**Kick-off: two-speed lever drag trolling reel**

Anglers who troll from boats for medium sea fish want one reel that winds fast when line is slack and winds with force when a fish is deep. We will sell it as premium tackle, about 3,000 a year.

**What it must do**
- Hold at least 350 m of 0.55 mm nylon.
- With the drag off, let the spool run free. At the same adjustment, give at least 45 N at the working setting and 115 N at the top setting, on a full spool.
- Take a single 200 m run at the working setting without fading.
- Lever: under 160° of sweep, no more than 60 N of push, and it stays where it is left. It must not pass the working setting by accident, and must stand a 100 N shove against any stop.
- Fast gear: at least 3.4 spool turns per crank turn. Slow gear: no more than 60 N on the grip against 70 N of line pull, before losses.
- Change gear with the winding hand, at no more than 30 N.
- The crank must not run back when a fish pulls. The grip must stand 200 N.
- Give an audible warning of running line that can be switched off.

**What it must fit**
- Tubular rod seats of 22 to 28 mm, which take feet 60 to 75 mm long and 14 to 19 mm wide at the ends.
- A rod clamp on two M5 studs, 34 mm apart across the rod.
- Harness clips, which need two 10 mm eyes on top.

**Limits**
- No more than 225 mm wide over everything, and 1.8 kg with line.
- Salt spray every trip, with a fresh-water rinse afterwards.

**Our works**
We are a fishing tackle maker with a machine shop. Tooling must pay at short runs, and fitters assemble by hand at a bench. We stock no carbon-fibre laminate and no precipitation-hardening stainless.

The designer's answer:

## What the fish and the hand ask for

The full line radius is 34.5 mm, so 115 N of line pull is 115 × 34.5 = 3.97 N·m at the spool. The drag needs that torque, must vanish at the other end of the lever, and must be steady between. The hand sets the second case: 200 N on a 72 mm crank is 14.4 N·m through the gears.

| Choice | Taken | Rejected | Why it loses |
|---|---|---|---|
| Place of the drag | 62 mm disc in the spool's flange | 40 mm disc near the hub | Rubbing at 17 mm, it needs 3,970 / (0.22 × 17) = 1,060 N of thrust, 54% of the bearings' 1.96 kN static rating. At 24.5 mm, 740 N does it |
| Spring behind the drag | Four disc springs, 6.2 mm free | Coil spring of 20 mm outside | About 800 N/mm takes 5 mm wire and four coils, 20 mm long: 14 mm more width |
| Gear change | Both pairs in mesh, a sliding key picks one | Sliding gears | An 8 mm pair must leave before a 6 mm pair enters: 14 mm more room |

Either rejected width would fit alone. Both together would take the reel from 203 to 231 mm, over the limit.

## Squeezing the spool without loading the frame

The lever turns a cam with two ramps of 3.6 mm lead. Over 142° they lift a follower, the preset knob and the spool shaft by 1.42 mm. A cross pin in the shaft pulls the spool against the drag disc through the disc springs. The thrust returns through hub, ratchet wheel, pinions and one bearing into the right plate, where the lever also pushes. The loop closes in that plate, so the frame carries none of this thrust.

The lining is a narrow ring, 48 mm inside, so that it rubs far out. With the preset half a turn tighter than its nominal setting, I estimate 835 N at Full. At an assumed friction of 0.22 and a radius of 24.5 mm when new, drag is 835 × 0.22 × 24.5 / 34.5 = 130 N. Bedded in at 27.5 mm it is 146 N.

The ramps slope 4.7° at 7 mm radius. Friction acts there and at 6.5 mm under the lever, so the lever holds if friction exceeds 7 × 0.082 / 13.5 = 0.04. A sprung button stops it at Strike and must be pressed to reach Full. On the way back, a ramp under the lever presses it.

## Two speeds on one pair of centres

Module 0.7 gives 14/54 and 27/41 teeth, both on 23.8 mm centres: 3.86:1 and 1.52:1. The 14-tooth pinion has a profile shift of 0.4 against undercut.

A flat key, 3.5 × 2.5 mm, lies across the hollow crank shaft and slides along it into slots in one gear or the other. A spring pushes it toward low gear, so the button can latch at any crank angle and the key drops in when a slot comes round. A second spring brings back high gear.

Two pawls on a 12-tooth ratchet stop the crank running back. They stand 90° apart, exactly three teeth, so both engage together. The price is up to 30 / 1.52 = 20° of crank back-play in low gear, plus a few degrees at the key.

## A body that keeps line out

The spool's flanges are 71.4 mm in a 72 mm bore. The 0.3 mm gap is narrower than the 0.55 mm line. One open-topped frame carries both 75 mm registers, so they can be turned true to each other. Plates on separate pillars would add a joint at each pillar end to that alignment. A notch at the bottom of the right plate's joint drains the gear room.

## Materials and processes at 3,000 a year

| Pieces | Material | Process | What it asks of the shape |
|---|---|---|---|
| Frame | Aluminium 6061-T6, anodised | Turn from tube, mill windows | 5 mm window corners |
| Spool, left plate, drag cover, grip | Same | Turn, drill or mill | Open bores and seats |
| Right plate, drag lever | Same | Forge, machine | 3° draft on the lever; the plate's straight walls are machined |
| Foot | 316 | Investment cast, polish | Screw pockets that leave 3 mm |
| Quadrant, lugs, click plate | 316 | Laser cut, finish | One thickness |
| Crank collar, grip spindle | 316; spindle cold-drawn | Turn | Spindle soft enough to rivet |
| Gears, pinions | 420, hardened | Turn, hob, mill, broach | Two pinions, so the hob can run out |
| Spool and crank shafts | 420, toughened | Turn, mill, grind | Thread reliefs |
| Hub, cam, follower, click pin, thrust washer | 420, hardened | Turn; mill or broach where needed | Corners as round as the cutter |
| Ratchet wheel, pawls, driver, latch plate, drag disc, crank arm | 420, hardened | Laser cut; disc ground | One thickness |
| Nut, shift rod, pawl screws, spacers, stop posts, click button | 303 | Turn from bar, mill flats and slots | Mostly round sections |
| Preset knob, shift button, grip stem, click sleeve | Brass C360, plated | Turn | Thread reliefs on male threads |
| Crank bush | Phosphor bronze | Turn | Press fit |
| Friction washer | Sintered bronze friction lining | Sintered to our drawing by a lining maker | Flat ring, backed by the spool over its whole face |
| Lever washer | Acetal | Cut from sheet | Flat ring |
| Shroud, latch tab, strike button | PA6-GF30 | Injection mould | Draft |
| Springs | 304; pawl springs 301 | Coil or bend wire | Seats at both ends |

Bought: bearings 6000, 626, 686 and 629, disc springs, screws, clips, dowel, ball plunger, plain and wave washers, O-ring and line. No piece is of carbon-fibre laminate or precipitation-hardening stainless, which we don't stock.

## Building it from the left

1. Screw the foot to the frame. Fit the clicker to the left plate, then fit lug and plate.
2. Build spool, shaft, disc springs, drag and hub as one unit and slide it in from the right.
3. Load the right plate with bush, gears, crank shaft, ratchet and pawls while all of it is in the open, then lay the second lug in the frame and close the reel.
4. Fit button and spacers. Quadrant and lever go on together, because the lever hooks under the quadrant's rim. Then fit posts, cam, follower and knob.
5. Fit collar, arm with grip, nut, shift spring, shroud with latch, and shift button. Wind on line.

## Check against the brief

| Target | Verdict |
|---|---|
| 350 m of line | Met: 140 cm³ × 0.75 / 0.238 mm² = 440 m |
| 45 N and 115 N | 54 and 130 N estimated when new; friction to be tested |
| Free spool at that preset | To be tested; at mean sizes 0.45 − 0.25 mm, plus about 0.1 mm of bearing play, leaves 0.3 mm |
| 200 m run | To be tested, and the likeliest miss: at least 54 N × 200 m = 10.8 kJ. Half of it in the 75 g disc is about 155 K, at or past what phenolic bears. So the friction washer is a sintered bronze friction lining, which bears more heat and leads it into the aluminium spool. Its friction has to be measured and must reach 0.2: the 835 N of thrust reckoned at Full then gives 835 × 0.2 × 24.5 / 34.5 = 119 N. The disc springs have to be matched to it, and its corrosion against the spool tested. These trials, and that of the grip spindle's rivet below, hold up the release |
| Lever sweep and push | Sweep met, 142° against 160°. Push estimated at 30 to 46 N against 60 N; to be tested |
| Lever stays put, no accidental overrun | The button bars the way past Strike. The ramps hold if friction exceeds 0.04; to be tested with grease |
| 100 N shove | To be tested: 100 × 50 / 31.9 = 157 N on the plastic button, and 166 N on a stop post |
| Fast gear 3.4 | Met, 3.86 |
| Slow gear 60 N | Met: 70 × 34.5 × 1.52 / 72 = 51 N |
| Gear change 30 N | Met: 6.5 to 13 N, up to 23 N while the old slot still holds the key |
| No running back | Met, after the back-play |
| 200 N on the grip | Met by estimate, and to be tested: the spindle sees about 220 to 260 MPa, above the usual 205 MPa proof stress of annealed 316. So it is turned from cold-drawn 316 with a proof stress of at least 350 MPa, 350 / 260 = 1.35 times the highest estimate; riveting over this harder bar has to be tried |
| Warning sound | To be tested: the pin dips only 0.35 mm nominally, and lining wear makes it fainter, until 0.35 mm of wear silences it whenever the drag is on. The pin's reach and cone must be redrawn for the wear allowed. Switching off is met: slid out 4 mm, the pin stands at a radius of 30 mm, clear of the click plate's 27 mm |
| Seat, clamp, harness | Met: 62 mm foot (60 to 75 allowed), 16 mm at its ends (14 to 19 allowed); M5 at 34 mm; 10 mm eyes |
| Width, mass | Met: 203 mm against 225 mm, 1.6 kg against 1.8 kg |
| Salt spray | To be tested: 420 resists salt poorly, so we passivate every piece that we make of it and grease those inside, but for the drag disc, which rubs dry, and the hub's nose, from which grease would run to the lining. The reel is not watertight |
| Premium price, tooling | Not costed. Nor is it shown that the forging dies, casting tool and moulds pay at 3,000 a year; that needs toolmakers' quotes |

Free spool and high drag compete. Screwed to its stop, the preset uses up the free gap, and the estimated 1,035 N puts the thrust bearings at 53% of their static rating. Even the 835 N at Full is 43%, and catalogues advise no more than a quarter for bearings this small, so this stays open: before release the 6000 and the 629 must give way to bearings rated for such thrust, or their maker must confirm the load. Their life is to be tested either way. At Full in low gear, the grip needs up to 106 N.

design.py (build123d, millimetres) builds the pieces and their assembly, and ends with product, the parts list, where each made piece names the folder of its shop programs. Part 1 of 2:

FILE: design.py
"""Two-speed lever drag trolling reel.

Pieces are drawn as seen from the crank side: x toward the rod's tip, y up, z out along the spool's axis.
Levels (..._Z) count from the seam between frame and right plate. The lever stands at Strike, the shift in high gear.
"""
from math import acos, cos, degrees, hypot, pi, radians, sin, tan

from build123d import *


# Frame
AXIS_H, BODY_D, BORE_D, FRAME_L = 52, 92, 72, 76
RING_RIM, RING_ROOT = 6, 11  # width of an end ring at its outside and at its bore
BAR_TOP, BAR_R = -5.5, 110  # the cross bars' hollowed top
WINDOW_W, WINDOW_ANGLE, WINDOW_R = 34.5, 135, 5
REGISTER_D, REGISTER_L = 75, 2.5  # spigots that centre the plates
SCREW_R, SCREW_ANGLES, SCREW_IN = 40.5, (0, 75, 135, -135, -75), 5
SCREW_POCKET_D, SCREW_MOUTH_D, SCREW_ROOM_D, SCREW_HOLE_D, SMALL_HOLE_D = 6.5, 7.3, 8, 3.4, 2.8  # the holes clear M3 and M2.5
LUG_T, LUG_EYE_Y, LUG_EYE_D, LUG_R, LUG_HEEL = 3, 53, 10, 8, (15, 38.5)
FOOT_Y, FOOT_L, FOOT_BASE_L, FOOT_BASE_W, FOOT_H, FOOT_WEB = -44, 62, 58, 25, 8, 3
FOOT_ROOT_W, FOOT_TIP_W, SEAT_D, SEAT_GAP = 21, 16, 26, 5.3  # for a 22 to 28 mm tubular reel seat
FOOT_RELIEF, FOOT_BLEND, FOOT_TIP_R = 1.2, 1.5, 2
FOOT_SCREWS, FOOT_HOLE_D, FOOT_POCKET_D = [(x, z) for x in (-7.5, 7.5) for z in (-17, 17)], 3.8, 6.6  # cast holes
CLAMP_STUDS, CLAMP_THREAD = (-17, 17), 5  # threads for the two M5 studs of a rod clamp
LUG_PLAY, LUG_POCKET = 0.2, LUG_T + 0.15

# Plates
FACE_Z, RIM_BEVEL, BULGE_Z, BULGE_Y, BULGE_D, BULGE_FOOT_R, BULGE_EDGE_R = 19, 3, 30, -15, 55, 2, 1
LEVER_SEAT_D, BOSS_D, BOSS_Z, BOSS_FOOT_R, SCREW_SEAT_Z = 29, 19.5, 44, 1, 15
PIVOT_D, PIVOT_L, FLOOR_Z, GEAR_FLOOR_Z, GEAR_ROOM_D = 10, 2.8, 12, 17, 39.6
DRAIN_W, DRAIN_H = 4, 3  # a notch in the joint face lets water out of the bottom of the gear room
LEFT_RIM, LEFT_T, LEFT_DOME, LEFT_FLOOR, LEFT_SEAT = 3, 8, 11.5, 2, 5
LEFT_WELL_D, LEFT_WELL, LEFT_SLOT, LEFT_BORE = 21, 4, 6.5, 9.5

# Spool and shaft
FLANGE_D, SPOOL_W, LINE_D, LINE_EDGE_D = 71.4, 51, 69, 63
ARBOR_D, ARBOR_W, SPOOL_BORE, SPOOL_END_Z, SPOOL_BACK_Z, SPOOL_BOSS_D = 25, 39, 16, -4.7, -67.5, 32
B6000, B629, B626, B686 = (10, 15.1, 26, 8), (9, 14.4, 26, 8), (6, 10.2, 19, 6), (6, 8.2, 13, 5)  # bore, inner ring, outside, width
LEFT_BEARING_Z, RIGHT_BEARING_Z, SHIELD_ROOM = -70.5, -23, (21, 0.5)
PRESS, JOURNAL_PRESS, BUSH_PRESS, SLIP = 0.01, 0.008, 0.04, 0.02  # interference of outer rings, inner ring, bush and detent; play of the pinion bearing's seat
PIN_HOLE_D = 3.05  # the cross pin is bonded in the toughened shaft
SHAFT_HEAVY_D, SHAFT_MIDDLE_D, SHAFT_D, SHAFT_FLATS, SHAFT_PLAY = 10, 6, 5, 4, 0.03
SHAFT_END_Z, SHAFT_STEP_Z, SHAFT_MIDDLE_Z, SHAFT_NECK_Z, SHAFT_TIP_Z = -83.5, -26, -7, 39.4, 45.6
CROSS_PIN, THRUST_D, THRUST_T, PRESET_THREAD, PRESET_TIGHT = (3, 26), 18, 1.5, (4, 0.5), 400

# Drag: four stainless disc springs in series, set by the preset to 835 N at Full. The lining is a narrow ring at the rim of a thick disc,
# so it rubs at a radius of 24.5 mm when new and 27.5 when bedded in; at a friction of 0.22 that is 130 to 146 N on a full spool
DRAG_Z, LINING_D, LINING_BORE, LINING_T, DISC_D, DISC_T, FREE_GAP = -11, 64.8, 48, 1, 62, 3.6, 0.45
COVER_THREAD, COVER_D, COVER_T, COVER_GAP, COVER_NOTCHES, COVER_NOTCH_D = (66, 0.75), 70, 1.2, 0.2, 4, 4
STACK_FREE, STACK_D, STACK_BORE, STACK_T = 6.2, 20, 10.2, 1
HUB_Z, HUB_D, HUB_NOSE_D, HUB_FLATS, SPLINE_Z, SPLINE_D, SPLINE_BORE = -12.8, 26, 20, 17, -5.3, 10, 8.9
RATCHET_TEETH, RATCHET_D, RATCHET_ROOT_D, RATCHET_W, RATCHET_Z = 12, 26, 21, 3, 1.7
PAWL_PIVOT, PAWL_TURNS, PAWL_T, PAWL_R, PAWL_BORE, PAWL_PIN_D, PAWL_SPIGOT = (14, 13), (0, 90), 2.5, 4.8, 5.1, 5, 4
POST_D, POST_Z, POST_ROOT_D, POST_ROOT_Z, PAWL_HEAD = 8, 1.5, 10.5, 4.5, 1.4
WIRE_D, COIL_R, COIL_PITCH, COIL_START, COIL_ANGLE = 0.6, 4.6, 0.7, 233.5, 870
PAWL_LEG, WALL_LEG, HOOK_L, HOOK_R = 9, 21.4, 2, 1

# Drag control
LEVER_Z, LEVER_TOP_Z, LEVER_HUB_D, LEVER_L, LEVER_W, LEVER_NECK_W, LEVER_DRAFT = 31, 41.5, 26.5, 50.5, 8, 6.5, 3
HEAD_Y, HOOK_Y, HOOK_Z, SLOT_Y, SLOT_W = 28.5, 37.2, 20.2, 42.5, 2.6
HOOK_STOCK, HOOK_SOLE, RAMP_X, RAMP_ANGLE, LAND_D, LAND_H = 1.1, 5.5, 1.9, 30, 16, 0.2
DETENT_R, DETENT_ANGLE, DETENT, DETENT_COLLAR, DETENT_BALL, DETENT_TRAVEL = 40, -64.8, (5, 5), (5.6, 1), 4, 1  # a ball plunger that holds the lever at Free
STRIKE, LEVER_SWING = 4, 71  # degrees from upright: the lever as it stands, and at either post
QUADRANT_Z, QUADRANT_T, QUADRANT_R, QUADRANT_W, STOP_R, STOP_ANGLE, MID_ANGLE = 22, 2, 32, 13, 31, 85, -35
STOP_D, STOP_H, STOP_BORE, STOP_SEAT, SPACER_D, COUNTERSINK_D = 7, 5, 5, 2, 5.5, 5.2
BUTTON_R, BUTTON_ANGLE, BUTTON_L, BUTTON_W, BUTTON_H = 32.5, 23, 14, 7, 3.3
SKIRT_L, SKIRT_W, SKIRT_H, SKIRT_PLAY, BUTTON_CAP, BUTTON_STROKE = 17, 7.6, 5.1, 0.3, 1.6, BUTTON_H + 0.4
CAM_Z, CAM_D, CAM_FLATS, CAM_BORE, CAM_T, CAM_H, CAM_ROOM_D = 33, 19, 17, 11, 2, 3.7, 22.6
CAM_LEAD, CAM_START, CAM_END, CAM_NOTCH = 3.6, -9, 166, (3.4, 0.4)  # two helical ramps of 4.7 degrees, which lock themselves; angles from Free
FOLLOWER_D, FOLLOWER_RIM_D, FOLLOWER_BOSS_D, FOLLOWER_RECESS = 17, 20, 8, (10.4, 0.4)
LOBE_W, LOBE_H, LOBE_ANGLE = 3.2, 2, 25
KNOB_Z, KNOB_D, KNOB_H, KNOB_FACE_D, KNURL = 42.8, 24, 6.2, 15.5, (1, 4.4)
KNURL_TEETH, KNURL_LEAD, KNURL_DEPTH = 50, 75, 0.4
KNOB_NOSE_D, KNOB_NOSE_L, ORING_CORD, ORING_ROOM_D = 8, 2.7, 1.5, 10.4

# Gears: 3.86:1 and 1.52:1
MODULE, HIGH, LOW, SHIFT, BACKLASH = 0.7, (14, 54), (27, 41), 0.4, 0.07
HIGH_W, LOW_W, JOURNAL_L, GEAR_Z = 8, 6, 7.5, 8.5
NEUTRAL, NEUTRAL_D, DOG_DEPTH, DOG_L, DOG_W, DOGS = 1.4, 22, 4.2, 22.4, 4.1, 3
CENTRES = MODULE * sum(HIGH) / 2

# Crank and shift
CRANK_ANGLE, CRANK_R, ARM_Z, ARM_T, ARM_HUB_D, ARM_END_D = -11, 72, 51, 4, 27.5, 14
COLLAR_D, SHROUD_D, SHROUD_FACE_D, SHROUD_H, SHROUD_TOP, SHROUD_SCREW_X = 19, 27, 24.5, 13, 13.5, 9.2
TAB_W, TAB_H, SHIFT_BUTTON_D, SHIFT_BUTTON_H, NECK_D = 11, 5, 10.5, 5, 5
CRANK_D, CRANK_PLAY, CRANK_FLATS, CRANK_END_Z, CRANK_TIP_Z, CRANK_THREAD = 12, 0.07, 10, -1, 59.7, (10, 0.75)
BUSH_D, BUSH_FLANGE_D, BUSH_FLANGE_T, BUSH_Z, BUSH_END_Z = 15, 18, 1.4, GEAR_FLOOR_Z + 1, 47
NUT_AF, NUT_D, NUT_T = 13, 14.2, 4.5
DRIVER_L, DRIVER_W, DRIVER_T, DRIVER_PLAY, DRIVER_SLOT_L, STROKE = 21.3, 3.5, 2.5, 0.25, 10.3, 5.6
FORK_D, ROD_D, PLUNGER_D, FORK_BORE = 6, 5, 7, 4.4  # the crank shaft's three bores, and the rod's
ROD_END_Z, FORK_FLOOR_Z, FORK_Z, ROD_SEAT_Z, PLUNGER_Z = 8.3, 25.5, 27, 30, 48
SHIFT_THREAD, SHIFT_THREAD_L = (4, 0.5), 5.5
LATCH_T, LATCH_W, LATCH_STEM_W, LATCH_HEEL, LATCH_PLAY, LATCH_SPARE = 1.5, 12, 6, -8, 0.2, 0.3
SHROUD_WALL, SHROUD_SEAT, SHROUD_FLOOR = 2, 6.5, 1.5
GRIP_D, GRIP_BORE, GRIP_ENDS, GRIP_Z, STEM_D, STEM_HEX, STEM_HEX_L, SPINDLE_COLLAR = 26, 16, (-25.5, 34.5), 101.5, 9.5, 10, 5.5, (10, 3.3)
GRIP_ANGLE = -4
SPINDLE_D, SPINDLE_NOSE_D, STEM_THREAD, STEM_THREAD_L, GRIP_SEAT_D, RIVET_HEAD = 7.5, 5, (8, 0.75), 10, 10, (9.5, 1)
GRIP_WEB, GRIP_TAPPED = 10, STEM_THREAD_L + 2  # the bore stops this far either side of the stem

CLICK_D, CLICK_T, CLICK_TEETH, CLICK_GAP, CLICK_SCREW_R, CLICK_R, CLICK_SLIDE, CLICK_LIFT = 54, 1.5, 30, (2.2, 3), 19, 30, 4, 1.8
CLICK_SLEEVE_D, CLICK_BORE, CLICK_PIN_D, CLICK_REACH, CLICK_LIP, CLICK_THREAD, CLICK_STUD, WAVE_GAP = 8, 5.5, 4.8, 7.3, 1.5, (6, 0.5), 6.2, 1.2
CLICK_HEAD, CLICK_WEB, CLICK_CUP_D, CLICK_CONE, CLICK_DIP, CLICK_BUTTON_D = 5, 0.5, 3.7, 60, 0.35, 16  # the cone outreaches its dip and the spool's float


def cam_lift(angle):
    return CAM_LEAD * angle / 360


def clock(r, angle):
    """A point at an angle from upright, forward counting as positive."""
    return r * sin(radians(angle)), r * cos(radians(angle))


def meshing(pair):
    """The turn at which a pinion meshes with its gear."""
    return (180 - pair[1] * (CRANK_ANGLE - 90)) / pair[0] - 90


MIDDLE_Z = -FRAME_L / 2
LIFT = cam_lift(LEVER_SWING + STRIKE)
STACK_L = STACK_FREE - (LIFT - FREE_GAP)
CROSS_PIN_Z = LEFT_BEARING_Z - STACK_L - THRUST_T - CROSS_PIN[0] / 2
FOLLOWER_Z = CAM_Z + CAM_T + LIFT
TIGHT = PRESET_TIGHT * PRESET_THREAD[1] / 360
SHAFT_FLATS_Z = FOLLOWER_Z + FOLLOWER_RECESS[1] - TIGHT
DISC_Z = DRAG_Z + LINING_T
COVER_Z = SPOOL_END_Z + COVER_GAP
COVER_L = COVER_Z - DISC_Z
HUB_TOP_Z = RATCHET_Z - RATCHET_W
QUADRANT_TOP_Z = QUADRANT_Z + QUADRANT_T
BUTTON_FLOOR_Z = QUADRANT_Z - SKIRT_H - BUTTON_STROKE
ARM_TOP_Z = ARM_Z + ARM_T
CRANK_NECK_Z = ARM_TOP_Z - 0.5
HIGH_GEAR_Z = GEAR_Z + 0.05
DRIVER_Z = GEAR_Z + (STROKE - DRIVER_T) / 2
DRIVER_TRAVEL = HIGH_GEAR_Z + DOG_DEPTH - DRIVER_Z - DRIVER_T + STROKE
COLLAR_Z = BUSH_END_Z + 0.1
LATCH_Z = CRANK_TIP_Z + LATCH_PLAY
LATCH_LIFT = (PLUNGER_D - 0.1 - NECK_D) / 2
PLUNGER_TOP_Z = CRANK_TIP_Z + STROKE - LATCH_SPARE
DISH_Z = LATCH_Z + LATCH_T + LATCH_PLAY + SHROUD_FLOOR
SHIFT_BUTTON_Z = DISH_Z + STROKE
KNOB_TAPPED = SHAFT_TIP_Z + TIGHT - KNOB_Z + KNOB_NOSE_L
STEM_Z = ARM_TOP_Z + SPINDLE_COLLAR[1] + 0.1
GRIP_SEAT = GRIP_D / 2 - 1
STEM_L = GRIP_Z - GRIP_SEAT + STEM_THREAD_L - STEM_Z
SPRING_FLOOR = SHROUD_WALL - SHROUD_D / 2
SCREWS = [clock(SCREW_R, a) for a in SCREW_ANGLES]
QUADRANT_SCREWS = [clock(STOP_R, STOP_ANGLE), clock(STOP_R, -STOP_ANGLE), clock(QUADRANT_R, MID_ANGLE)]
SHROUD_SCREWS = [(-SHROUD_SCREW_X, 0), (SHROUD_SCREW_X, 0)]
CLICK_SCREWS = [clock(CLICK_SCREW_R, a) for a in (0, 120, 240)]
PAWLS = [Rot(0, 0, a) * Pos(PAWL_PIVOT) for a in PAWL_TURNS]
BUTTON = Rot(0, 0, -BUTTON_ANGLE) * Pos(0, BUTTON_R)
DETENT_AT = clock(DETENT_R, DETENT_ANGLE)
UP = (Align.CENTER, Align.CENTER, Align.MIN)

# Coil springs: wire, outside, active coils, free length, fitted length
SEPARATING_SPRING = (0.7, 8, 2, 8.5, HUB_Z - RIGHT_BEARING_Z - B626[3])
SHIFT_SPRING = (0.7, 6.7, 9, 24, PLUNGER_Z - ROD_SEAT_Z)
DRIVER_SPRING = (0.5, 4, 10, 15.5, FORK_FLOOR_Z - DRIVER_Z - DRIVER_T)
LATCH_SPRING = (0.3, 3, 5, 6.5, LATCH_HEEL - SPRING_FLOOR)
STRIKE_SPRING = (0.4, 4, 10, 17, QUADRANT_TOP_Z + BUTTON_H - BUTTON_CAP - BUTTON_FLOOR_Z)
CLICK_SPRING = (0.4, 3.5, 5, 8, CLICK_REACH + LEFT_T - LEFT_FLOOR + WAVE_GAP - CLICK_STUD - CLICK_LIP - CLICK_WEB)


def outline(*corners, plane=Plane.XY):
    """A polygon; a corner's third number rounds it, or chamfers it if negative."""
    with BuildSketch() as sketch:
        Polygon(*(c[:2] for c in corners), align=None)
        for c in corners:
            if len(c) == 3:
                corner = sketch.vertices().sort_by_distance((*c[:2], 0))[0]
                (fillet if c[2] > 0 else chamfer)(corner, abs(c[2]))
    return sketch.sketch.moved(plane.location)


def turned(*corners, mode=Mode.ADD):
    """Revolves a half section of (radius, z) corners."""
    return revolve(outline(*corners, plane=Plane.XZ), Axis.Z, mode=mode)


def holes(places, d, z0, z1):
    with Locations(*(Pos(*p, min(z0, z1)) for p in places)):
        Cylinder(d / 2, abs(z1 - z0), align=UP, mode=Mode.SUBTRACT)


def tapped(places, d, pitch, depth, point=140):
    """Blind threads for a screw that goes in by depth; each place has its z pointing into the metal."""
    core, drilled = (d - pitch) / 2, depth + 3.5 * pitch
    cutter = Solid.revolve(outline((0, 0), (d / 2, 0), (d / 2, depth + 1.5 * pitch), (core, depth + 1.5 * pitch), (core, drilled),
                                   (0, drilled + core * tan(radians(90 - point / 2))), plane=Plane.XZ).face(), 360, Axis.Z)
    with Locations(*places):
        add(cutter, mode=Mode.SUBTRACT)


def flats(across, z0, z1, turn=0):
    with Locations(*(Rot(0, 0, turn) * Pos(side * (across / 2 + 5), 0, z0) for side in (-1, 1))):
        Box(10, 40, z1 - z0, align=UP, mode=Mode.SUBTRACT)


def double_d(d, across):
    with BuildSketch() as sketch:
        Circle(d / 2)
        Rectangle(across, d + 1, mode=Mode.INTERSECT)
    return sketch.sketch


def border(faces):
    """The edges round a group of faces."""
    edges = [e for f in faces for e in f.edges()]
    return [e for e in edges if edges.count(e) == 1]


def tangent_outline(*circles):
    """The outline of a belt round circles (x, y, r), given counter-clockwise."""
    with BuildSketch() as sketch:
        corners = []
        for (x0, y0, r0), (x1, y1, r1) in zip(circles, circles[1:] + circles[:1]):
            along = Vector(x1 - x0, y1 - y0)
            out = along.normalized().rotate(Axis.Z, -degrees(acos((r0 - r1) / along.length)))
            corners += [Vector(x0, y0) + out * r0, Vector(x1, y1) + out * r1]
            with Locations((x0, y0)):
                Circle(r0)
        Polygon(*corners, align=None)
    return sketch.sketch


def gear_outline(teeth, shift):
    """Involute teeth of 20 degrees, the first on +x."""
    pressure, pitch = radians(20), MODULE * teeth / 2
    base, root, tip = pitch * cos(pressure), pitch + (shift - 1.25) * MODULE, pitch + (shift + 1) * MODULE
    half = (MODULE * (pi / 2 + 2 * shift * tan(pressure)) - BACKLASH) / (2 * pitch) + tan(pressure) - pressure

    def flank(r, side, tooth):
        roll = acos(min(base / r, 1))
        return Vector(r, 0).rotate(Axis.Z, degrees(side * (half - tan(roll) + roll)) + tooth * 360 / teeth)

    radii = [root, (root + tip) / 2, tip]
    with BuildSketch() as sketch:
        with BuildLine():
            for k in range(teeth):
                ThreePointArc([flank(r, -1, k) for r in radii])
                Line(flank(tip, -1, k), flank(tip, 1, k))
                ThreePointArc([flank(r, 1, k) for r in radii[::-1]])
                Line(flank(root, 1, k), flank(root, -1, k + 1))
        make_face()
    return sketch.sketch


def spline_outline():
    """The broached hole that slides on the high pinion's shortened teeth."""
    root, pitch, tip, step = SPLINE_BORE / 2, MODULE * HIGH[0] / 2, SPLINE_D / 2 + 0.1, 360 / HIGH[0]
    tooth = [(root, -9.6), (pitch, -8.1), (tip, -7.3), (tip, 7.3), (pitch, 8.1), (root, 9.6)]
    return outline(*(clock(r, 90 - a - k * step) for k in range(HIGH[0]) for r, a in tooth))


def lug_outline(play=0):
    x, y = LUG_HEEL
    return tangent_outline((0, LUG_EYE_Y, LUG_R + play), (-x, y, 2.5 + play), (-x, y - 8, 2.5 + play), (x, y - 8, 2.5 + play), (x, y, 2.5 + play))


def window(walls):
    """A window between the rings' flared faces and its own walls, with round corners."""
    flare = (RING_ROOT - RING_RIM) / (BODY_D - BORE_D) * 2
    inner, outer = FRAME_L / 2 - RING_ROOT - 6 * flare, FRAME_L / 2 - RING_RIM + 6 * flare
    with BuildPart() as part:
        turned((BORE_D / 2 - 6, -inner), (BODY_D / 2 + 6, -outer), (BODY_D / 2 + 6, outer), (BORE_D / 2 - 6, inner))
        add(walls, mode=Mode.INTERSECT)
        fillet([e for e in part.edges() if abs(hypot((e @ 0).X, (e @ 0).Y) - hypot((e @ 1).X, (e @ 1).Y)) > 1], WINDOW_R)
    return part.part

def make_frame():
    end = FRAME_L / 2
    top = window(Solid.make_cylinder(BAR_R, 2 * BODY_D, Plane((-BODY_D, BAR_TOP + BAR_R, 0), x_dir=(0, 1, 0), z_dir=(1, 0, 0))))
    lower = window(Solid.make_box(WINDOW_W, BODY_D, 2 * FRAME_L, Plane((-WINDOW_W / 2, 0, -FRAME_L))))
    with BuildPart() as part:
        turned((BORE_D / 2, LUG_T - end), (REGISTER_D / 2, LUG_T - end), (REGISTER_D / 2, -end), (BODY_D / 2, -end, -0.2),
               (BODY_D / 2, end, -0.2), (REGISTER_D / 2, end), (REGISTER_D / 2, end - LUG_T), (BORE_D / 2, end - LUG_T))
        add(top, mode=Mode.SUBTRACT)
        with Locations(Rot(0, 0, WINDOW_ANGLE), Rot(0, 0, -WINDOW_ANGLE)):
            add(lower, mode=Mode.SUBTRACT)
        with Locations((0, FOOT_Y - 5)):
            Box(BODY_D, 10, FOOT_BASE_L + 0.5, mode=Mode.SUBTRACT)
        tapped([Pos(x, FOOT_Y, z) * Rot(-90, 0, 0) for x, z in FOOT_SCREWS], 3, 0.5, SCREW_IN)
        for face in (Pos(0, 0, -end), Rot(0, 180, 0) * Pos(0, 0, -end)):
            extrude(lug_outline(LUG_PLAY).moved(face), LUG_POCKET, mode=Mode.SUBTRACT)
            tapped([face * Pos(p) for p in SCREWS[1:]], 3, 0.5, SCREW_IN)
        for side in (-1, 1):  # room for the tips of the lugs' screws
            holes(SCREWS[:1], 4, side * end, side * (end - SCREW_IN - 1))
    return part.part


def make_lug():
    with BuildPart() as part:
        with BuildSketch() as sketch:
            add(lug_outline())
            Circle(REGISTER_D / 2 + 0.2, mode=Mode.SUBTRACT)
            fillet(sketch.vertices().group_by(Axis.Y)[0], 1)
        extrude(amount=LUG_T)
        holes([(0, LUG_EYE_Y)], LUG_EYE_D, 0, LUG_T)
        holes(SCREWS[:1], 3, 0, LUG_T)
    return part.part

def make_foot():
    """Its top lies on y = 0; the tongues go under the hoods of a 22 to 28 mm reel seat."""
    half, root, arches = FOOT_BASE_L / 2, FOOT_BASE_W / 2, []
    for x, width, crown in ((root - 1, FOOT_ROOT_W + 2 * FOOT_BLEND, -0.1), (root, FOOT_ROOT_W + 2 * FOOT_BLEND, -0.1), (root + FOOT_BLEND / 2, FOOT_ROOT_W + FOOT_BLEND / 3, -0.6),
                            (root + FOOT_BLEND, FOOT_ROOT_W - 0.4, -0.8), (FOOT_L / 2, FOOT_TIP_W, 1.3 - SEAT_GAP)):
        with BuildSketch(Plane.ZY.offset(-x)) as arch:
            with BuildLine():
                Polyline((-width / 2, 1.3 - FOOT_H), (-width / 2, -FOOT_H), (width / 2, -FOOT_H), (width / 2, 1.3 - FOOT_H))
                ThreePointArc((width / 2, 1.3 - FOOT_H), (0, crown), (-width / 2, 1.3 - FOOT_H))
            make_face()
        arches.append(arch.sketch)
    with BuildPart() as part:
        for stretch in (arches[:2], arches[1:4], arches[3:]):  # in the base, blend, tongue
            loft(stretch)
        fillet(part.edges().filter_by(Axis.Y).group_by(Axis.X)[-1], FOOT_TIP_R)
        mirror(about=Plane.YZ)
        base = extrude(outline((-half, 0), (-half, -2.5, 2), (7 - half, -FOOT_H, 4), (half - 7, -FOOT_H, 4), (half, -2.5, 2), (half, 0), plane=Plane.ZY),
                       root, both=True, mode=Mode.PRIVATE)
        add(base.solid().fillet(1, [e for e in base.edges() if abs(e.center().X) > 1 and abs(e.center().Z) > 1 and e.center().Y < 0]))
        with Locations((0, -SEAT_GAP - SEAT_D / 2)):
            Cylinder(SEAT_D / 2, 2 * FOOT_L, rotation=(0, 90, 0), mode=Mode.SUBTRACT)
        with Locations(*(Pos(x, -FOOT_H, z) * Rot(90, 0, 0) for x, z in FOOT_SCREWS)):
            CounterBoreHole(FOOT_HOLE_D / 2, FOOT_POCKET_D / 2, FOOT_H - FOOT_WEB)
        with Locations(*(Pos(0, 0, z) * Rot(90, 0, 0) for z in CLAMP_STUDS)):
            Hole(CLAMP_THREAD / 2)
        with BuildSketch(Plane.XZ), GridLocations(FOOT_BASE_W + 1, FOOT_ROOT_W + half, 2, 2):
            RectangleRounded(5, half, 2)
        extrude(amount=FOOT_RELIEF, mode=Mode.SUBTRACT)
    return part.part


def bulge_outline():
    return tangent_outline((0, BULGE_Y, BULGE_D / 2), (0, 0, LEVER_SEAT_D / 2))


def button_pocket():
    with BuildSketch() as sketch, Locations(BUTTON):
        SlotOverall(SKIRT_L + SKIRT_PLAY, SKIRT_W + SKIRT_PLAY)
    return sketch.sketch


def make_right_plate():
    rim, bearing = BODY_D / 2, GEAR_FLOOR_Z + B629[3]
    with BuildPart() as part:
        turned((0, 0), (rim, 0), (rim, FACE_Z), (0, FACE_Z))
        extrude(bulge_outline().moved(Pos(0, 0, FACE_Z)), BULGE_Z - FACE_Z)
        fillet(part.edges().group_by(Axis.Z)[-1], BULGE_EDGE_R)
        fillet(part.faces().filter_by_position(Axis.Z, FACE_Z, FACE_Z).filter_by(Plane.XY)[0].inner_wires()[0].edges(), BULGE_FOOT_R)
        turned((rim - RIM_BEVEL, BULGE_Z), (rim - RIM_BEVEL, FACE_Z), (rim, FACE_Z - RIM_BEVEL + 0.6, 3), (rim, 0.2), (rim - 0.2, 0), (rim + 1, 0), (rim + 1, BULGE_Z), mode=Mode.SUBTRACT)
        turned((0, 0), (0, -REGISTER_L), (REGISTER_D / 2 - 0.02, -REGISTER_L, -0.3), (REGISTER_D / 2 - 0.02, 0))
        with Locations((0, -CENTRES, BULGE_Z)):
            Cylinder(BOSS_D / 2, BOSS_Z - BULGE_Z, align=UP)
        fillet(part.edges(Select.LAST).group_by(Axis.Z)[0], BOSS_FOOT_R)
        with Locations((0, 0, BULGE_Z)):
            Cylinder(PIVOT_D / 2 - 0.03, PIVOT_L, align=UP)
        holes([(0, 0)], BORE_D, -REGISTER_L, FLOOR_Z)
        with Locations(*(p * Pos(0, 0, POST_Z) for p in PAWLS)):
            Cylinder(POST_D / 2, FLOOR_Z - POST_Z, align=UP)
        with Locations(*(p * Pos(0, 0, POST_ROOT_Z) for p in PAWLS)):
            Cylinder(POST_ROOT_D / 2, FLOOR_Z - POST_ROOT_Z, align=UP)
        holes([tuple(p.position)[:2] for p in PAWLS], PAWL_PIN_D, POST_Z, POST_Z + PAWL_SPIGOT)
        tapped([p * Pos(0, 0, POST_Z + PAWL_SPIGOT) for p in PAWLS], 3, 0.5, 6)
        holes([(0, -CENTRES)], GEAR_ROOM_D, -REGISTER_L, GEAR_FLOOR_Z)
        with Locations((0, -rim)):
            Box(DRAIN_W, BODY_D - BORE_D, DRAIN_H, align=UP, mode=Mode.SUBTRACT)
        holes([(0, -CENTRES)], BUSH_FLANGE_D + 0.4, 0, BUSH_Z)
        holes([(0, -CENTRES)], BUSH_D, 0, BOSS_Z)
        holes([(0, 0)], B629[2] + SLIP, 0, bearing)
        holes([(0, 0)], SHIELD_ROOM[0], 0, bearing + SHIELD_ROOM[1])
        holes([(0, 0)], SHAFT_D, 0, BOSS_Z)
        holes(SCREWS, SCREW_HOLE_D, -REGISTER_L, FACE_Z)
        holes(SCREWS, SCREW_POCKET_D, SCREW_SEAT_Z, BULGE_Z)
        with Locations(*(Pos(*p, FACE_Z - SCREW_MOUTH_D / 2) for p in SCREWS)):
            Cone(0, SCREW_ROOM_D / 2, SCREW_ROOM_D / 2, align=UP, mode=Mode.SUBTRACT)
        holes(SCREWS, SCREW_ROOM_D, FACE_Z + (SCREW_ROOM_D - SCREW_MOUTH_D) / 2, BULGE_Z)
        holes([DETENT_AT], DETENT[0], FACE_Z - DETENT[1] - 1, FACE_Z)
        holes(QUADRANT_SCREWS, 2.5, FLOOR_Z, FACE_Z)
        extrude(button_pocket().moved(Pos(0, 0, BUTTON_FLOOR_Z)), FACE_Z - BUTTON_FLOOR_Z, mode=Mode.SUBTRACT)
    return part.part


def make_left_plate():
    rim, spigot = BODY_D / 2, REGISTER_D / 2 - 0.02
    with BuildPart() as part:
        turned((0, LEFT_BORE), (SHAFT_HEAVY_D / 2, LEFT_BORE), (SHAFT_HEAVY_D / 2, LEFT_WELL), (LEFT_WELL_D / 2, LEFT_WELL), (LEFT_WELL_D / 2, LEFT_FLOOR),
               (BORE_D / 2, LEFT_FLOOR), (BORE_D / 2, -REGISTER_L), (spigot, -REGISTER_L, -0.3), (spigot, 0), (rim, 0, -0.2), (rim, LEFT_RIM, 2),
               (rim - 6, LEFT_T, 4), (18, LEFT_T, 2), (13, LEFT_DOME, 4), (0, LEFT_DOME))
        with BuildSketch():
            SlotCenterToCenter(CROSS_PIN[1], CROSS_PIN[0] + 0.1, rotation=90)
        extrude(amount=LEFT_SLOT, mode=Mode.SUBTRACT)
        with BuildSketch(), Locations((CLICK_R - CLICK_SLIDE / 2, 0)):
            SlotCenterToCenter(CLICK_SLIDE, CLICK_SLEEVE_D)
        extrude(amount=LEFT_T, mode=Mode.SUBTRACT)
        holes(SCREWS, SCREW_HOLE_D, 0, LEFT_T)
        holes(SCREWS, SCREW_POCKET_D, LEFT_SEAT, LEFT_DOME)
    return part.part


def make_spool():
    rim, arbor, thread, small, large = FLANGE_D / 2, ARBOR_D / 2, COVER_THREAD[0] / 2, (B626[2] - PRESS) / 2, (B6000[2] - PRESS) / 2
    end, drag, right, back, left = (z - MIDDLE_Z for z in (SPOOL_END_Z, DRAG_Z, RIGHT_BEARING_Z, SPOOL_BACK_Z, LEFT_BEARING_Z))
    seat, shoulder, (room, deep) = LINING_D / 2 + 0.2, left + B6000[3], SHIELD_ROOM
    with BuildPart() as part:
        turned((arbor, -ARBOR_W / 2, 4), (arbor, ARBOR_W / 2, 4), (rim, SPOOL_W / 2, 0.5), (rim, end, -0.3), (thread, end), (thread, drag + 2.8),
               (thread + 0.2, drag + 2.8), (thread + 0.2, drag + 0.8), (seat, drag + 0.8), (seat, drag), (15, drag), (15, drag - 3), (small, drag - 3, -0.3), (small, right),
               (SPOOL_BORE / 2, right), (SPOOL_BORE / 2, shoulder + deep), (room / 2, shoulder + deep), (room / 2, shoulder), (large, shoulder), (large, left, -0.3),
               (SPOOL_BOSS_D / 2, left, -0.3), (SPOOL_BOSS_D / 2, back), (rim, back, -0.3), (rim, -SPOOL_W / 2, 0.5))
        tapped([Pos(*p, back) for p in CLICK_SCREWS], 2.5, 0.45, 6 - CLICK_T)
    return part.part


def make_line():
    """About 440 m of 0.55 mm nylon, wound fuller in the middle."""
    turns, slope = 24, (SPOOL_W - ARBOR_W) / (FLANGE_D - ARBOR_D)
    half = ARBOR_W / 2 + slope * (LINE_EDGE_D - ARBOR_D) / 2
    lay = [(LINE_D / 2 - (LINE_D - LINE_EDGE_D) / 2 * abs(k / turns) ** 3 - 0.1 * (k % 2 == 0), half * k / turns) for k in range(-turns, turns + 1)]
    with BuildPart() as part:
        with BuildSketch(Plane.XZ):
            with BuildLine():
                for k in range(0, 2 * turns, 2):
                    ThreePointArc(lay[k:k + 3])
                Polyline(lay[-1], (0, half), (0, -half), lay[0])
            make_face()
        revolve(axis=Axis.Z)
        turned((ARBOR_D / 2, -ARBOR_W / 2, 4), (FLANGE_D / 2, -SPOOL_W / 2), (FLANGE_D / 2, SPOOL_W / 2), (ARBOR_D / 2, ARBOR_W / 2, 4), mode=Mode.INTERSECT)
    return part.part


def make_spool_shaft():
    """The flats end in a shoulder that meets the follower: the preset's stop, well before the disc springs are flat."""
    heavy, middle, light = ((d - SHAFT_PLAY) / 2 for d in (SHAFT_HEAVY_D, SHAFT_MIDDLE_D, SHAFT_D))
    thread = PRESET_THREAD[0] / 2
    with BuildPart() as part:
        turned((0, SHAFT_END_Z), (heavy, SHAFT_END_Z, -0.4), (heavy, SHAFT_STEP_Z, -0.4), (middle, SHAFT_STEP_Z), (middle, SHAFT_MIDDLE_Z, -0.3), (light, SHAFT_MIDDLE_Z),
               (light, SHAFT_NECK_Z, -0.3), (thread - 0.35, SHAFT_NECK_Z), (thread - 0.35, SHAFT_NECK_Z + 1), (thread, SHAFT_NECK_Z + 1), (thread, SHAFT_TIP_Z, -0.4), (0, SHAFT_TIP_Z))
        flats(SHAFT_FLATS + 0.04, SHAFT_FLATS_Z, SHAFT_NECK_Z, 90)
        with Locations((0, 0, CROSS_PIN_Z)):
            Cylinder(PIN_HOLE_D / 2, 2 * SHAFT_HEAVY_D, rotation=(90, 0, 0), mode=Mode.SUBTRACT)
    return part.part


def make_disc_springs():
    cone, discs = STACK_L / 4 - STACK_T, 4
    with BuildPart() as part:
        for k in range(discs):
            z, (inner, outer) = k * STACK_L / discs, (0, cone)[::-1 if k % 2 else 1]
            edge = [(STACK_BORE / 2, z + inner), (STACK_BORE / 2 + 0.3, z + inner), (STACK_D / 2 - 0.3, z + outer), (STACK_D / 2, z + outer)]
            turned(*edge, *((r, h + STACK_T) for r, h in edge[::-1]))
    return part.part


def ring(d, bore, height, edge=0):
    corner = (-edge,) if edge else ()
    with BuildPart() as part:
        turned((bore / 2, 0, *corner), (d / 2, 0, *corner), (d / 2, height, *corner), (bore / 2, height, *corner))
    return part.part


def make_thrust_washer():
    return ring(THRUST_D, STACK_BORE, THRUST_T)


def make_friction_washer():
    return ring(LINING_D, LINING_BORE, LINING_T)


def make_drag_disc():
    with BuildPart() as part:
        Cylinder(DISC_D / 2, DISC_T, align=UP)
        extrude(double_d(HUB_NOSE_D + 0.3, HUB_FLATS + 0.3), DISC_T, mode=Mode.SUBTRACT)
    return part.part


def make_drag_cover():
    """Its skirt clamps the friction washer's rim; it carries none of the drag's thrust. The notches take a pin spanner."""
    thread, inside, bore, rim = COVER_THREAD[0] / 2, DISC_D / 2 + 0.5, HUB_D / 2 + 0.3, COVER_D / 2
    with BuildPart() as part:
        turned((bore, 0), (inside, 0), (inside, -COVER_L), (thread, -COVER_L, -0.5), (thread, -1.2), (thread - 0.55, -1.2), (thread - 0.55, 0),
               (rim, 0), (rim, COVER_T, -0.3), (bore, COVER_T))
        with PolarLocations(rim, COVER_NOTCHES):
            Cylinder(COVER_NOTCH_D / 2, COVER_T, align=UP, mode=Mode.SUBTRACT)
    return part.part


def make_ratchet_hub():
    """Carries the drag disc, and passes its thrust on to the ratchet wheel."""
    bore, nose, seat, top = (B686[2] - PRESS) / 2, HUB_NOSE_D / 2, DISC_Z - HUB_Z, HUB_TOP_Z - HUB_Z
    with BuildPart() as part:
        turned((bore, 0, -0.3), (nose, 0, -0.3), (nose, seat - 1.3), (nose - 0.5, seat - 1.3), (nose - 0.5, seat), (nose, seat), (nose, seat + DISC_T),
               (HUB_D / 2, seat + DISC_T), (HUB_D / 2, top), (0, top), (0, SPLINE_Z - HUB_Z), (5.75, SPLINE_Z - HUB_Z), (5.75, B686[3]), (bore, B686[3]))
        flats(HUB_FLATS, 0, seat + DISC_T)
        extrude(spline_outline().rotate(Axis.Z, meshing(HIGH)), top, mode=Mode.SUBTRACT)
    return part.part


def make_ratchet_wheel():
    """Sits on the pinion in the right plate, so that the pawls are set on it in the open."""
    step = 360 / RATCHET_TEETH
    teeth = [c for k in range(0, -RATCHET_TEETH, -1) for c in ((*clock(RATCHET_ROOT_D / 2, k * step), 1.1), clock(RATCHET_D / 2 + 0.3, k * step))]
    with BuildPart() as part:
        with BuildSketch():
            Circle(RATCHET_D / 2)
            add(outline(*teeth), mode=Mode.INTERSECT)
            add(spline_outline().rotate(Axis.Z, meshing(HIGH)), mode=Mode.SUBTRACT)
        extrude(amount=RATCHET_W)
    return part.part


def make_pawl():
    """Its underside rests on the slope of one tooth while its nose stands against the face of the next."""
    root, tip = Vector(0, RATCHET_ROOT_D / 2), Vector(clock(RATCHET_D / 2 + 0.3, 360 / RATCHET_TEETH))
    heel = root + (tip - root) * 2
    x, y = PAWL_PIVOT
    with BuildPart() as part:
        with BuildSketch() as sketch:
            add(outline((0.1 - x, root.Y + 0.03 - y, 1.2), (heel.X - x, heel.Y + 0.03 - y), (0, 2), (0.1 - x, 2, 1)))
            Circle(PAWL_R)
            fillet(sketch.vertices().filter_by_position(Axis.X, -PAWL_R, -1), 1.5)
            Circle(PAWL_BORE / 2, mode=Mode.SUBTRACT)
        extrude(amount=PAWL_T)
    return part.part


def make_pawl_screw():
    """Its shoulder is sunk in the post, which takes the pawl's thrust off the thread."""
    pin, length, seat = PAWL_PIN_D / 2 - 0.02, PAWL_T + 0.2, -PAWL_SPIGOT
    with BuildPart() as part:
        turned((0, seat - 6), (1.5, seat - 6, -0.4), (1.5, seat - 1), (1.15, seat - 1), (1.15, seat), (pin, seat), (pin, length),
               (3.75, length), (3.75, length + PAWL_HEAD, -0.3), (0, length + PAWL_HEAD))
        with Locations((0, 0, length + PAWL_HEAD)):
            Box(10, 1, PAWL_HEAD, mode=Mode.SUBTRACT)
    return part.part


def pawl_spring_path():
    """From the hook over the pawl's back, round the post, to the leg on the plate's wall."""
    with BuildLine() as path:
        coil = Helix(COIL_PITCH, COIL_PITCH * COIL_ANGLE / 360, COIL_R)
        back, onward, down = Vector(0, -1), Vector(0, 1).rotate(Axis.Z, COIL_ANGLE), Vector(0, 0, -1)
        leg = TangentArc(coil @ 0, coil @ 0 + back * PAWL_LEG, tangent=-(coil % 0))
        bend = TangentArc(leg @ 1, leg @ 1 + (back + down) * HOOK_R, tangent=leg % 1)
        hook = Line(bend @ 1, bend @ 1 + (bend % 1) * HOOK_L)
        wall = TangentArc(coil @ 1, coil @ 1 + onward * WALL_LEG, tangent=coil % 1)
    return [hook, bend, leg, coil, wall]


def make_pawl_spring():
    path = pawl_spring_path()
    with BuildPart() as part:
        for edge in path:
            with BuildSketch(Plane(edge @ 0, z_dir=edge % 0)):
                Circle(WIRE_D / 2)
            sweep(path=edge, is_frenet=True)
    return part.part


def make_high_pinion():
    """The teeth run right through; shortened, they are the spline at one end and the journal at the other."""
    tip, bore, journal = MODULE * (HIGH[0] / 2 + 1 + SHIFT), SHAFT_D / 2, (B629[0] + JOURNAL_PRESS) / 2
    step, top = RATCHET_Z + LOW_W - SPLINE_Z, GEAR_FLOOR_Z - SPLINE_Z
    with BuildPart() as part:
        extrude(gear_outline(HIGH[0], SHIFT), top + JOURNAL_L)
        turned((bore, 0), (SPLINE_D / 2, 0, -0.4), (SPLINE_D / 2, step), (tip, step), (tip, top), (journal, top), (journal, top + JOURNAL_L, -0.3),
               (bore, top + JOURNAL_L), mode=Mode.INTERSECT)
    return part.part


def make_low_pinion():
    with BuildPart() as part:
        extrude(gear_outline(LOW[0], 0), LOW_W)
        extrude(spline_outline().rotate(Axis.Z, meshing(HIGH) - meshing(LOW)), LOW_W, mode=Mode.SUBTRACT)
    return part.part

def main_gear(teeth, shift, width):
    """Runs loose on the crank shaft; the face on z = 0 has a neutral recess and, under it, slots for the driver."""
    recess = NEUTRAL_D / 2
    with BuildPart() as part:
        extrude(gear_outline(teeth, shift), width)
        holes([(0, 0)], CRANK_D, 0, width)
        turned((0, 0), (recess + 0.5, 0), (recess, 0.5), (recess, NEUTRAL), (0, NEUTRAL), mode=Mode.SUBTRACT)
        with BuildSketch(), PolarLocations(0, DOGS, angular_range=180):
            SlotOverall(DOG_L, DOG_W)
        extrude(amount=DOG_DEPTH, mode=Mode.SUBTRACT)
    return part.part


def make_high_gear():
    return main_gear(HIGH[1], -SHIFT, HIGH_W)


def make_low_gear():
    return main_gear(LOW[1], 0, LOW_W)


def driver_slot():
    """Through the crank shaft; x runs along it."""
    with BuildSketch() as sketch, Locations((GEAR_Z, 0)):
        RectangleRounded(DRIVER_SLOT_L, DRIVER_W + DRIVER_PLAY, 1.6)
    return sketch.sketch

def make_crank_shaft():
    r, thread, clip, neck = (CRANK_D - CRANK_PLAY) / 2, CRANK_THREAD[0] / 2, GEAR_Z - LOW_W - 0.05, CRANK_NECK_Z
    with BuildPart() as part:
        turned((FORK_D / 2, CRANK_END_Z), (r, CRANK_END_Z, -0.3), (r, clip - 1.15), (4.5, clip - 1.15), (4.5, clip), (r, clip), (r, neck, -0.3),
               (thread - 0.5, neck), (thread - 0.5, neck + 1.2), (thread, neck + 1.2), (thread, CRANK_TIP_Z, -0.5), (PLUNGER_D / 2, CRANK_TIP_Z),
               (PLUNGER_D / 2, ROD_SEAT_Z), (ROD_D / 2, ROD_SEAT_Z), (ROD_D / 2, FORK_Z), (FORK_D / 2, FORK_Z))
        flats(CRANK_FLATS + 0.04, COLLAR_Z, neck)
        extrude(Plane.ZY * driver_slot(), CRANK_D, both=True, mode=Mode.SUBTRACT)
    return part.part


def make_driver():
    """The flat key through which the crank shaft turns one gear or the other."""
    with BuildPart() as part:
        with BuildSketch():
            SlotOverall(DRIVER_L, DRIVER_W)
        extrude(amount=DRIVER_T)
    return part.part


def make_crank_bush():
    r, length = (BUSH_D + BUSH_PRESS) / 2, BUSH_END_Z - BUSH_Z
    with BuildPart() as part:
        turned((CRANK_D / 2, -BUSH_FLANGE_T, -0.2), (BUSH_FLANGE_D / 2, -BUSH_FLANGE_T), (BUSH_FLANGE_D / 2, 0), (r - 0.2, 0), (r - 0.2, 1), (r, 1),
               (r, length, -0.4), (CRANK_D / 2, length, -0.2))
    return part.part


def crank_hole():
    return double_d(CRANK_D + 0.05, CRANK_FLATS + 0.14)


def make_crank_collar():
    """Keyed and clamped under the arm as its seat; its skirt overlaps the bush against spray."""
    skirt, length = BOSS_Z + 0.3 - BUSH_END_Z, ARM_Z - COLLAR_Z
    with BuildPart() as part:
        turned((0, 0), (BUSH_D / 2 + 0.5, 0), (BUSH_D / 2 + 0.5, skirt), (COLLAR_D / 2, skirt, -0.3), (COLLAR_D / 2, length, -0.3), (0, length))
        extrude(crank_hole(), length, mode=Mode.SUBTRACT)
    return part.part


def make_crank_arm():
    hub, end = ARM_HUB_D / 2, ARM_END_D / 2
    with BuildPart() as part:
        with BuildSketch():
            with BuildLine():
                top = ThreePointArc(clock(hub, -19), (-40, 5), Vector(clock(end, 10)) - (CRANK_R, 0))
                bottom = ThreePointArc(clock(hub, 180), (-40, -12), Vector(clock(end, 194)) - (CRANK_R, 0))
                ThreePointArc(top @ 0, (hub, 0), bottom @ 0)
                ThreePointArc(top @ 1, (-CRANK_R - end, 0), bottom @ 1)
            make_face()
            add(crank_hole(), mode=Mode.SUBTRACT)
        extrude(amount=ARM_T)
        holes([(-CRANK_R, 0)], SPINDLE_D, 0, ARM_T)
        holes(SHROUD_SCREWS, 2, 0, ARM_T)
    return part.part


def make_crank_nut():
    """Thin, as bearing nuts are: its five fine threads bear more than the hollow shaft is tightened to."""
    with BuildPart() as part:
        add(ring(NUT_D, CRANK_THREAD[0], NUT_T))
        with BuildSketch():
            RegularPolygon(NUT_AF / 2, 6, major_radius=False)
        extrude(amount=NUT_T, mode=Mode.INTERSECT)
    return part.part


def driver_window():
    """Through the shift rod; x runs along it. The corners are relieved where the driver lies."""
    length, width, r = DRIVER_T + DRIVER_TRAVEL + 1, DRIVER_W + DRIVER_PLAY, 0.8
    with BuildSketch() as sketch:
        with Locations((DRIVER_Z + length / 2, 0)):
            RectangleRounded(length, width, r)
        with Locations(*((DRIVER_Z + 0.5, side * (width / 2 - 0.5)) for side in (-1, 1))):
            Circle(r)
    return sketch.sketch


def make_shift_rod():
    """Pulls the driver into the high gear, and pushes it toward the low gear through the spring in its fork."""
    fork, stem, thread, tip = FORK_D / 2 - 0.08, ROD_D / 2 - 0.08, SHIFT_THREAD[0] / 2, PLUNGER_Z + SHIFT_THREAD_L
    with BuildPart() as part:
        turned((FORK_BORE / 2, ROD_END_Z), (fork, ROD_END_Z), (fork, FORK_Z), (stem, FORK_Z), (stem, PLUNGER_Z), (thread - 0.35, PLUNGER_Z),
               (thread - 0.35, PLUNGER_Z + 1), (thread, PLUNGER_Z + 1), (thread, tip, -0.3), (0, tip), (0, FORK_FLOOR_Z), (FORK_BORE / 2, FORK_FLOOR_Z))
        extrude(Plane.ZY * driver_window(), FORK_D, both=True, mode=Mode.SUBTRACT)
    return part.part


def make_shift_button():
    """Head, neck and plunger; pressed in, the head stops on the shroud."""
    r, neck, plunger, end, step = SHIFT_BUTTON_D / 2, NECK_D / 2, PLUNGER_D / 2 - 0.05, PLUNGER_Z - SHIFT_BUTTON_Z, PLUNGER_TOP_Z - SHIFT_BUTTON_Z
    with BuildPart() as part:
        turned((0, end), (plunger, end), (plunger, step), (neck, step), (neck, 0), (r - 0.6, 0), (r, 1.6), (r, SHIFT_BUTTON_H - 1.4), (r - 2.2, SHIFT_BUTTON_H, 4), (0, SHIFT_BUTTON_H))
        tapped([Pos(0, 0, end)], *SHIFT_THREAD, SHIFT_THREAD_L)
    return part.part


def shroud_outline(d, top):
    return tangent_outline((0, 0, d / 2), (top, SHROUD_TOP - 2 + (d - SHROUD_D) / 10, 2), (-top, SHROUD_TOP - 2 + (d - SHROUD_D) / 10, 2))


def shroud_room():
    """Room for nut, latch and spring. Two ribs guide the latch; they are hollowed for the nut, at whatever angle it comes tight."""
    floor, inside = LATCH_Z + LATCH_T + LATCH_PLAY - ARM_TOP_Z, -SPRING_FLOOR
    with BuildPart() as part:
        turned((0, 0), (inside, 0), (inside - 0.8, floor + 2), (inside - 2.5, floor + 2), (inside - 4.5, floor), (0, floor))
        with BuildSketch(), Locations((-NUT_AF - 0.2, 0), (NUT_AF + 0.2, 0)):
            RectangleRounded(NUT_AF, 7, 1.5)
        extrude(amount=floor + 4, taper=-0.7, mode=Mode.SUBTRACT)
        with BuildSketch():
            Circle(NUT_D / 2 + 0.25)
        extrude(amount=NUT_T + 0.2, taper=0.7)
        with BuildSketch(), Locations((0, SHROUD_TOP)):
            Rectangle(LATCH_STEM_W + 0.5, 12)
        extrude(amount=floor, taper=1)
        with BuildSketch(), Locations((0, SPRING_FLOOR + 2.5)):
            Rectangle(LATCH_SPRING[1] + 1, 5)
        extrude(amount=floor + 1.2, taper=0.7)
        for x, y in SHROUD_SCREWS:
            with Locations((x, y)):
                Cylinder(1.15, SHROUD_SEAT, align=UP)
    return part.part


def make_shroud():
    dish = DISH_Z - ARM_TOP_Z
    with BuildPart() as part:
        loft([shroud_outline(SHROUD_D, 3.5), shroud_outline(SHROUD_FACE_D, 3).moved(Pos(0, 0, SHROUD_H))], ruled=True)
        fillet(part.edges().group_by(Axis.Z)[-1], 1.5)
        turned((0, 0), (PLUNGER_D / 2 + 0.15, 0), (PLUNGER_D / 2 + 0.35, dish), (SHIFT_BUTTON_D / 2, dish), (9, SHROUD_H - 3, 3), (10, SHROUD_H), (0, SHROUD_H), mode=Mode.SUBTRACT)
        add(shroud_room(), mode=Mode.SUBTRACT)
        with BuildSketch(Plane.XY.offset(SHROUD_SEAT)), Locations(*SHROUD_SCREWS):
            Circle(2.15)
        extrude(amount=SHROUD_H, taper=-0.7, mode=Mode.SUBTRACT)
    return part.part


def make_latch_plate():
    """Held down by the button's plunger; with the button pressed it rises to the neck, in front of the plunger."""
    w, stem, top, shoulder = LATCH_W / 2, LATCH_STEM_W / 2, SHROUD_TOP + 3.8, 6.5
    with BuildPart() as part:
        extrude(outline((-0.8, LATCH_HEEL - 1.8, 0.5), (0.8, LATCH_HEEL - 1.8, 0.5), (0.8, LATCH_HEEL), (w, LATCH_HEEL, 3), (w, shoulder, 2), (stem, shoulder, 0.5),
                        (stem, top - 2), (stem + 0.6, top - 0.6), (stem, top), (-stem, top), (-stem - 0.6, top - 0.6), (-stem, top - 2),
                        (-stem, shoulder, 0.5), (-w, shoulder, 2), (-w, LATCH_HEEL, 3), (-0.8, LATCH_HEEL)), LATCH_T)
        holes([(0, LATCH_SPARE)], PLUNGER_D - 0.1 + 2 * LATCH_SPARE, 0, LATCH_T)
    return part.part


def make_latch_tab():
    """Moulded over the latch plate's dovetailed stem."""
    base, back, front = SHROUD_TOP + LATCH_SPARE + LATCH_PLAY, ARM_TOP_Z + 0.3 - LATCH_Z, ARM_TOP_Z + SHROUD_H - LATCH_Z
    with BuildPart() as part:
        with BuildSketch(Plane.XZ.offset(-base)), Locations((0, (back + front) / 2)):
            RectangleRounded(TAB_W, front - back, 3)
        extrude(amount=TAB_H + 1, dir=(0, 1, 0), taper=3)
        extrude(outline((back - 1, base), (front + 1, base), (front + 1, base + 1.8), (front - 4, base + 2.6, 8), (back + 5.1, base + TAB_H + 0.3, 4), (back - 1, base + 3.8), plane=Plane.ZY),
                TAB_W, both=True, mode=Mode.INTERSECT)
        fillet(border([f for f in part.faces() if f.normal_at().Y > 0.5]), 1.2)
        add(make_latch_plate(), mode=Mode.SUBTRACT)
    return part.part


def make_grip():
    r, (low, high) = GRIP_D / 2, GRIP_ENDS
    with BuildPart() as part:
        with BuildSketch(Plane.XZ):
            with BuildLine():
                side = Line((r, low + 10), (r, high - 10))
                ends = [TangentArc(side @ k, (GRIP_BORE / 2 + 1, z), tangent=(0, z)) for k, z in enumerate(GRIP_ENDS)]
                Polyline(ends[0] @ 1, (0, low), (0, high), ends[1] @ 1)
            make_face()
        revolve(axis=Axis.Z)
        holes([(0, 0)], GRIP_BORE, low, -GRIP_WEB)
        holes([(0, 0)], GRIP_BORE, GRIP_WEB, high)
        with Locations(Pos(0, GRIP_SEAT) * Rot(-90, 0, 0)):
            Cylinder(GRIP_SEAT_D / 2, r, align=UP, mode=Mode.SUBTRACT)
        tapped([Pos(0, GRIP_SEAT) * Rot(90, 0, 0)], *STEM_THREAD, GRIP_TAPPED)
    return part.part


def make_grip_stem():
    thread, seat, corner = STEM_THREAD[0] / 2, STEM_L - STEM_THREAD_L, STEM_HEX / 2 + 0.7
    with BuildPart() as part:
        turned((SPINDLE_D / 2, 0, -0.3), (corner, 0, -0.6), (corner, STEM_HEX_L, -0.6), (STEM_D / 2, STEM_HEX_L), (STEM_D / 2, seat), (thread - 0.5, seat),
               (thread - 0.5, seat + 1.2), (thread, seat + 1.2), (thread, STEM_L, -0.5), (SPINDLE_NOSE_D / 2, STEM_L), (SPINDLE_NOSE_D / 2, seat - 3), (SPINDLE_D / 2, seat - 3))
        with BuildSketch():
            RegularPolygon(STEM_HEX / 2, 6, major_radius=False)
        extrude(amount=STEM_L, mode=Mode.INTERSECT)
    return part.part


def make_grip_spindle():
    """Riveted over behind the arm, which draws its collar down on the front."""
    (head, thick), (collar, high), seat = RIVET_HEAD, SPINDLE_COLLAR, SPINDLE_D / 2
    tip, step, journal, nose = high + STEM_L + 0.2, high + STEM_L - STEM_THREAD_L - 3.5, seat - 0.06, SPINDLE_NOSE_D / 2 - 0.08
    with BuildPart() as part:
        turned((0, -ARM_T - thick), (head / 2, -ARM_T - thick, 0.8), (head / 2, -ARM_T), (seat, -ARM_T), (seat, 0), (collar / 2, 0), (collar / 2, high, -0.5), (journal, high),
               (journal, step, -0.3), (nose, step), (nose, tip), (0, tip))
        tapped([Pos(0, 0, tip) * Rot(180, 0, 0)], 3, 0.5, 5.5)
    return part.part
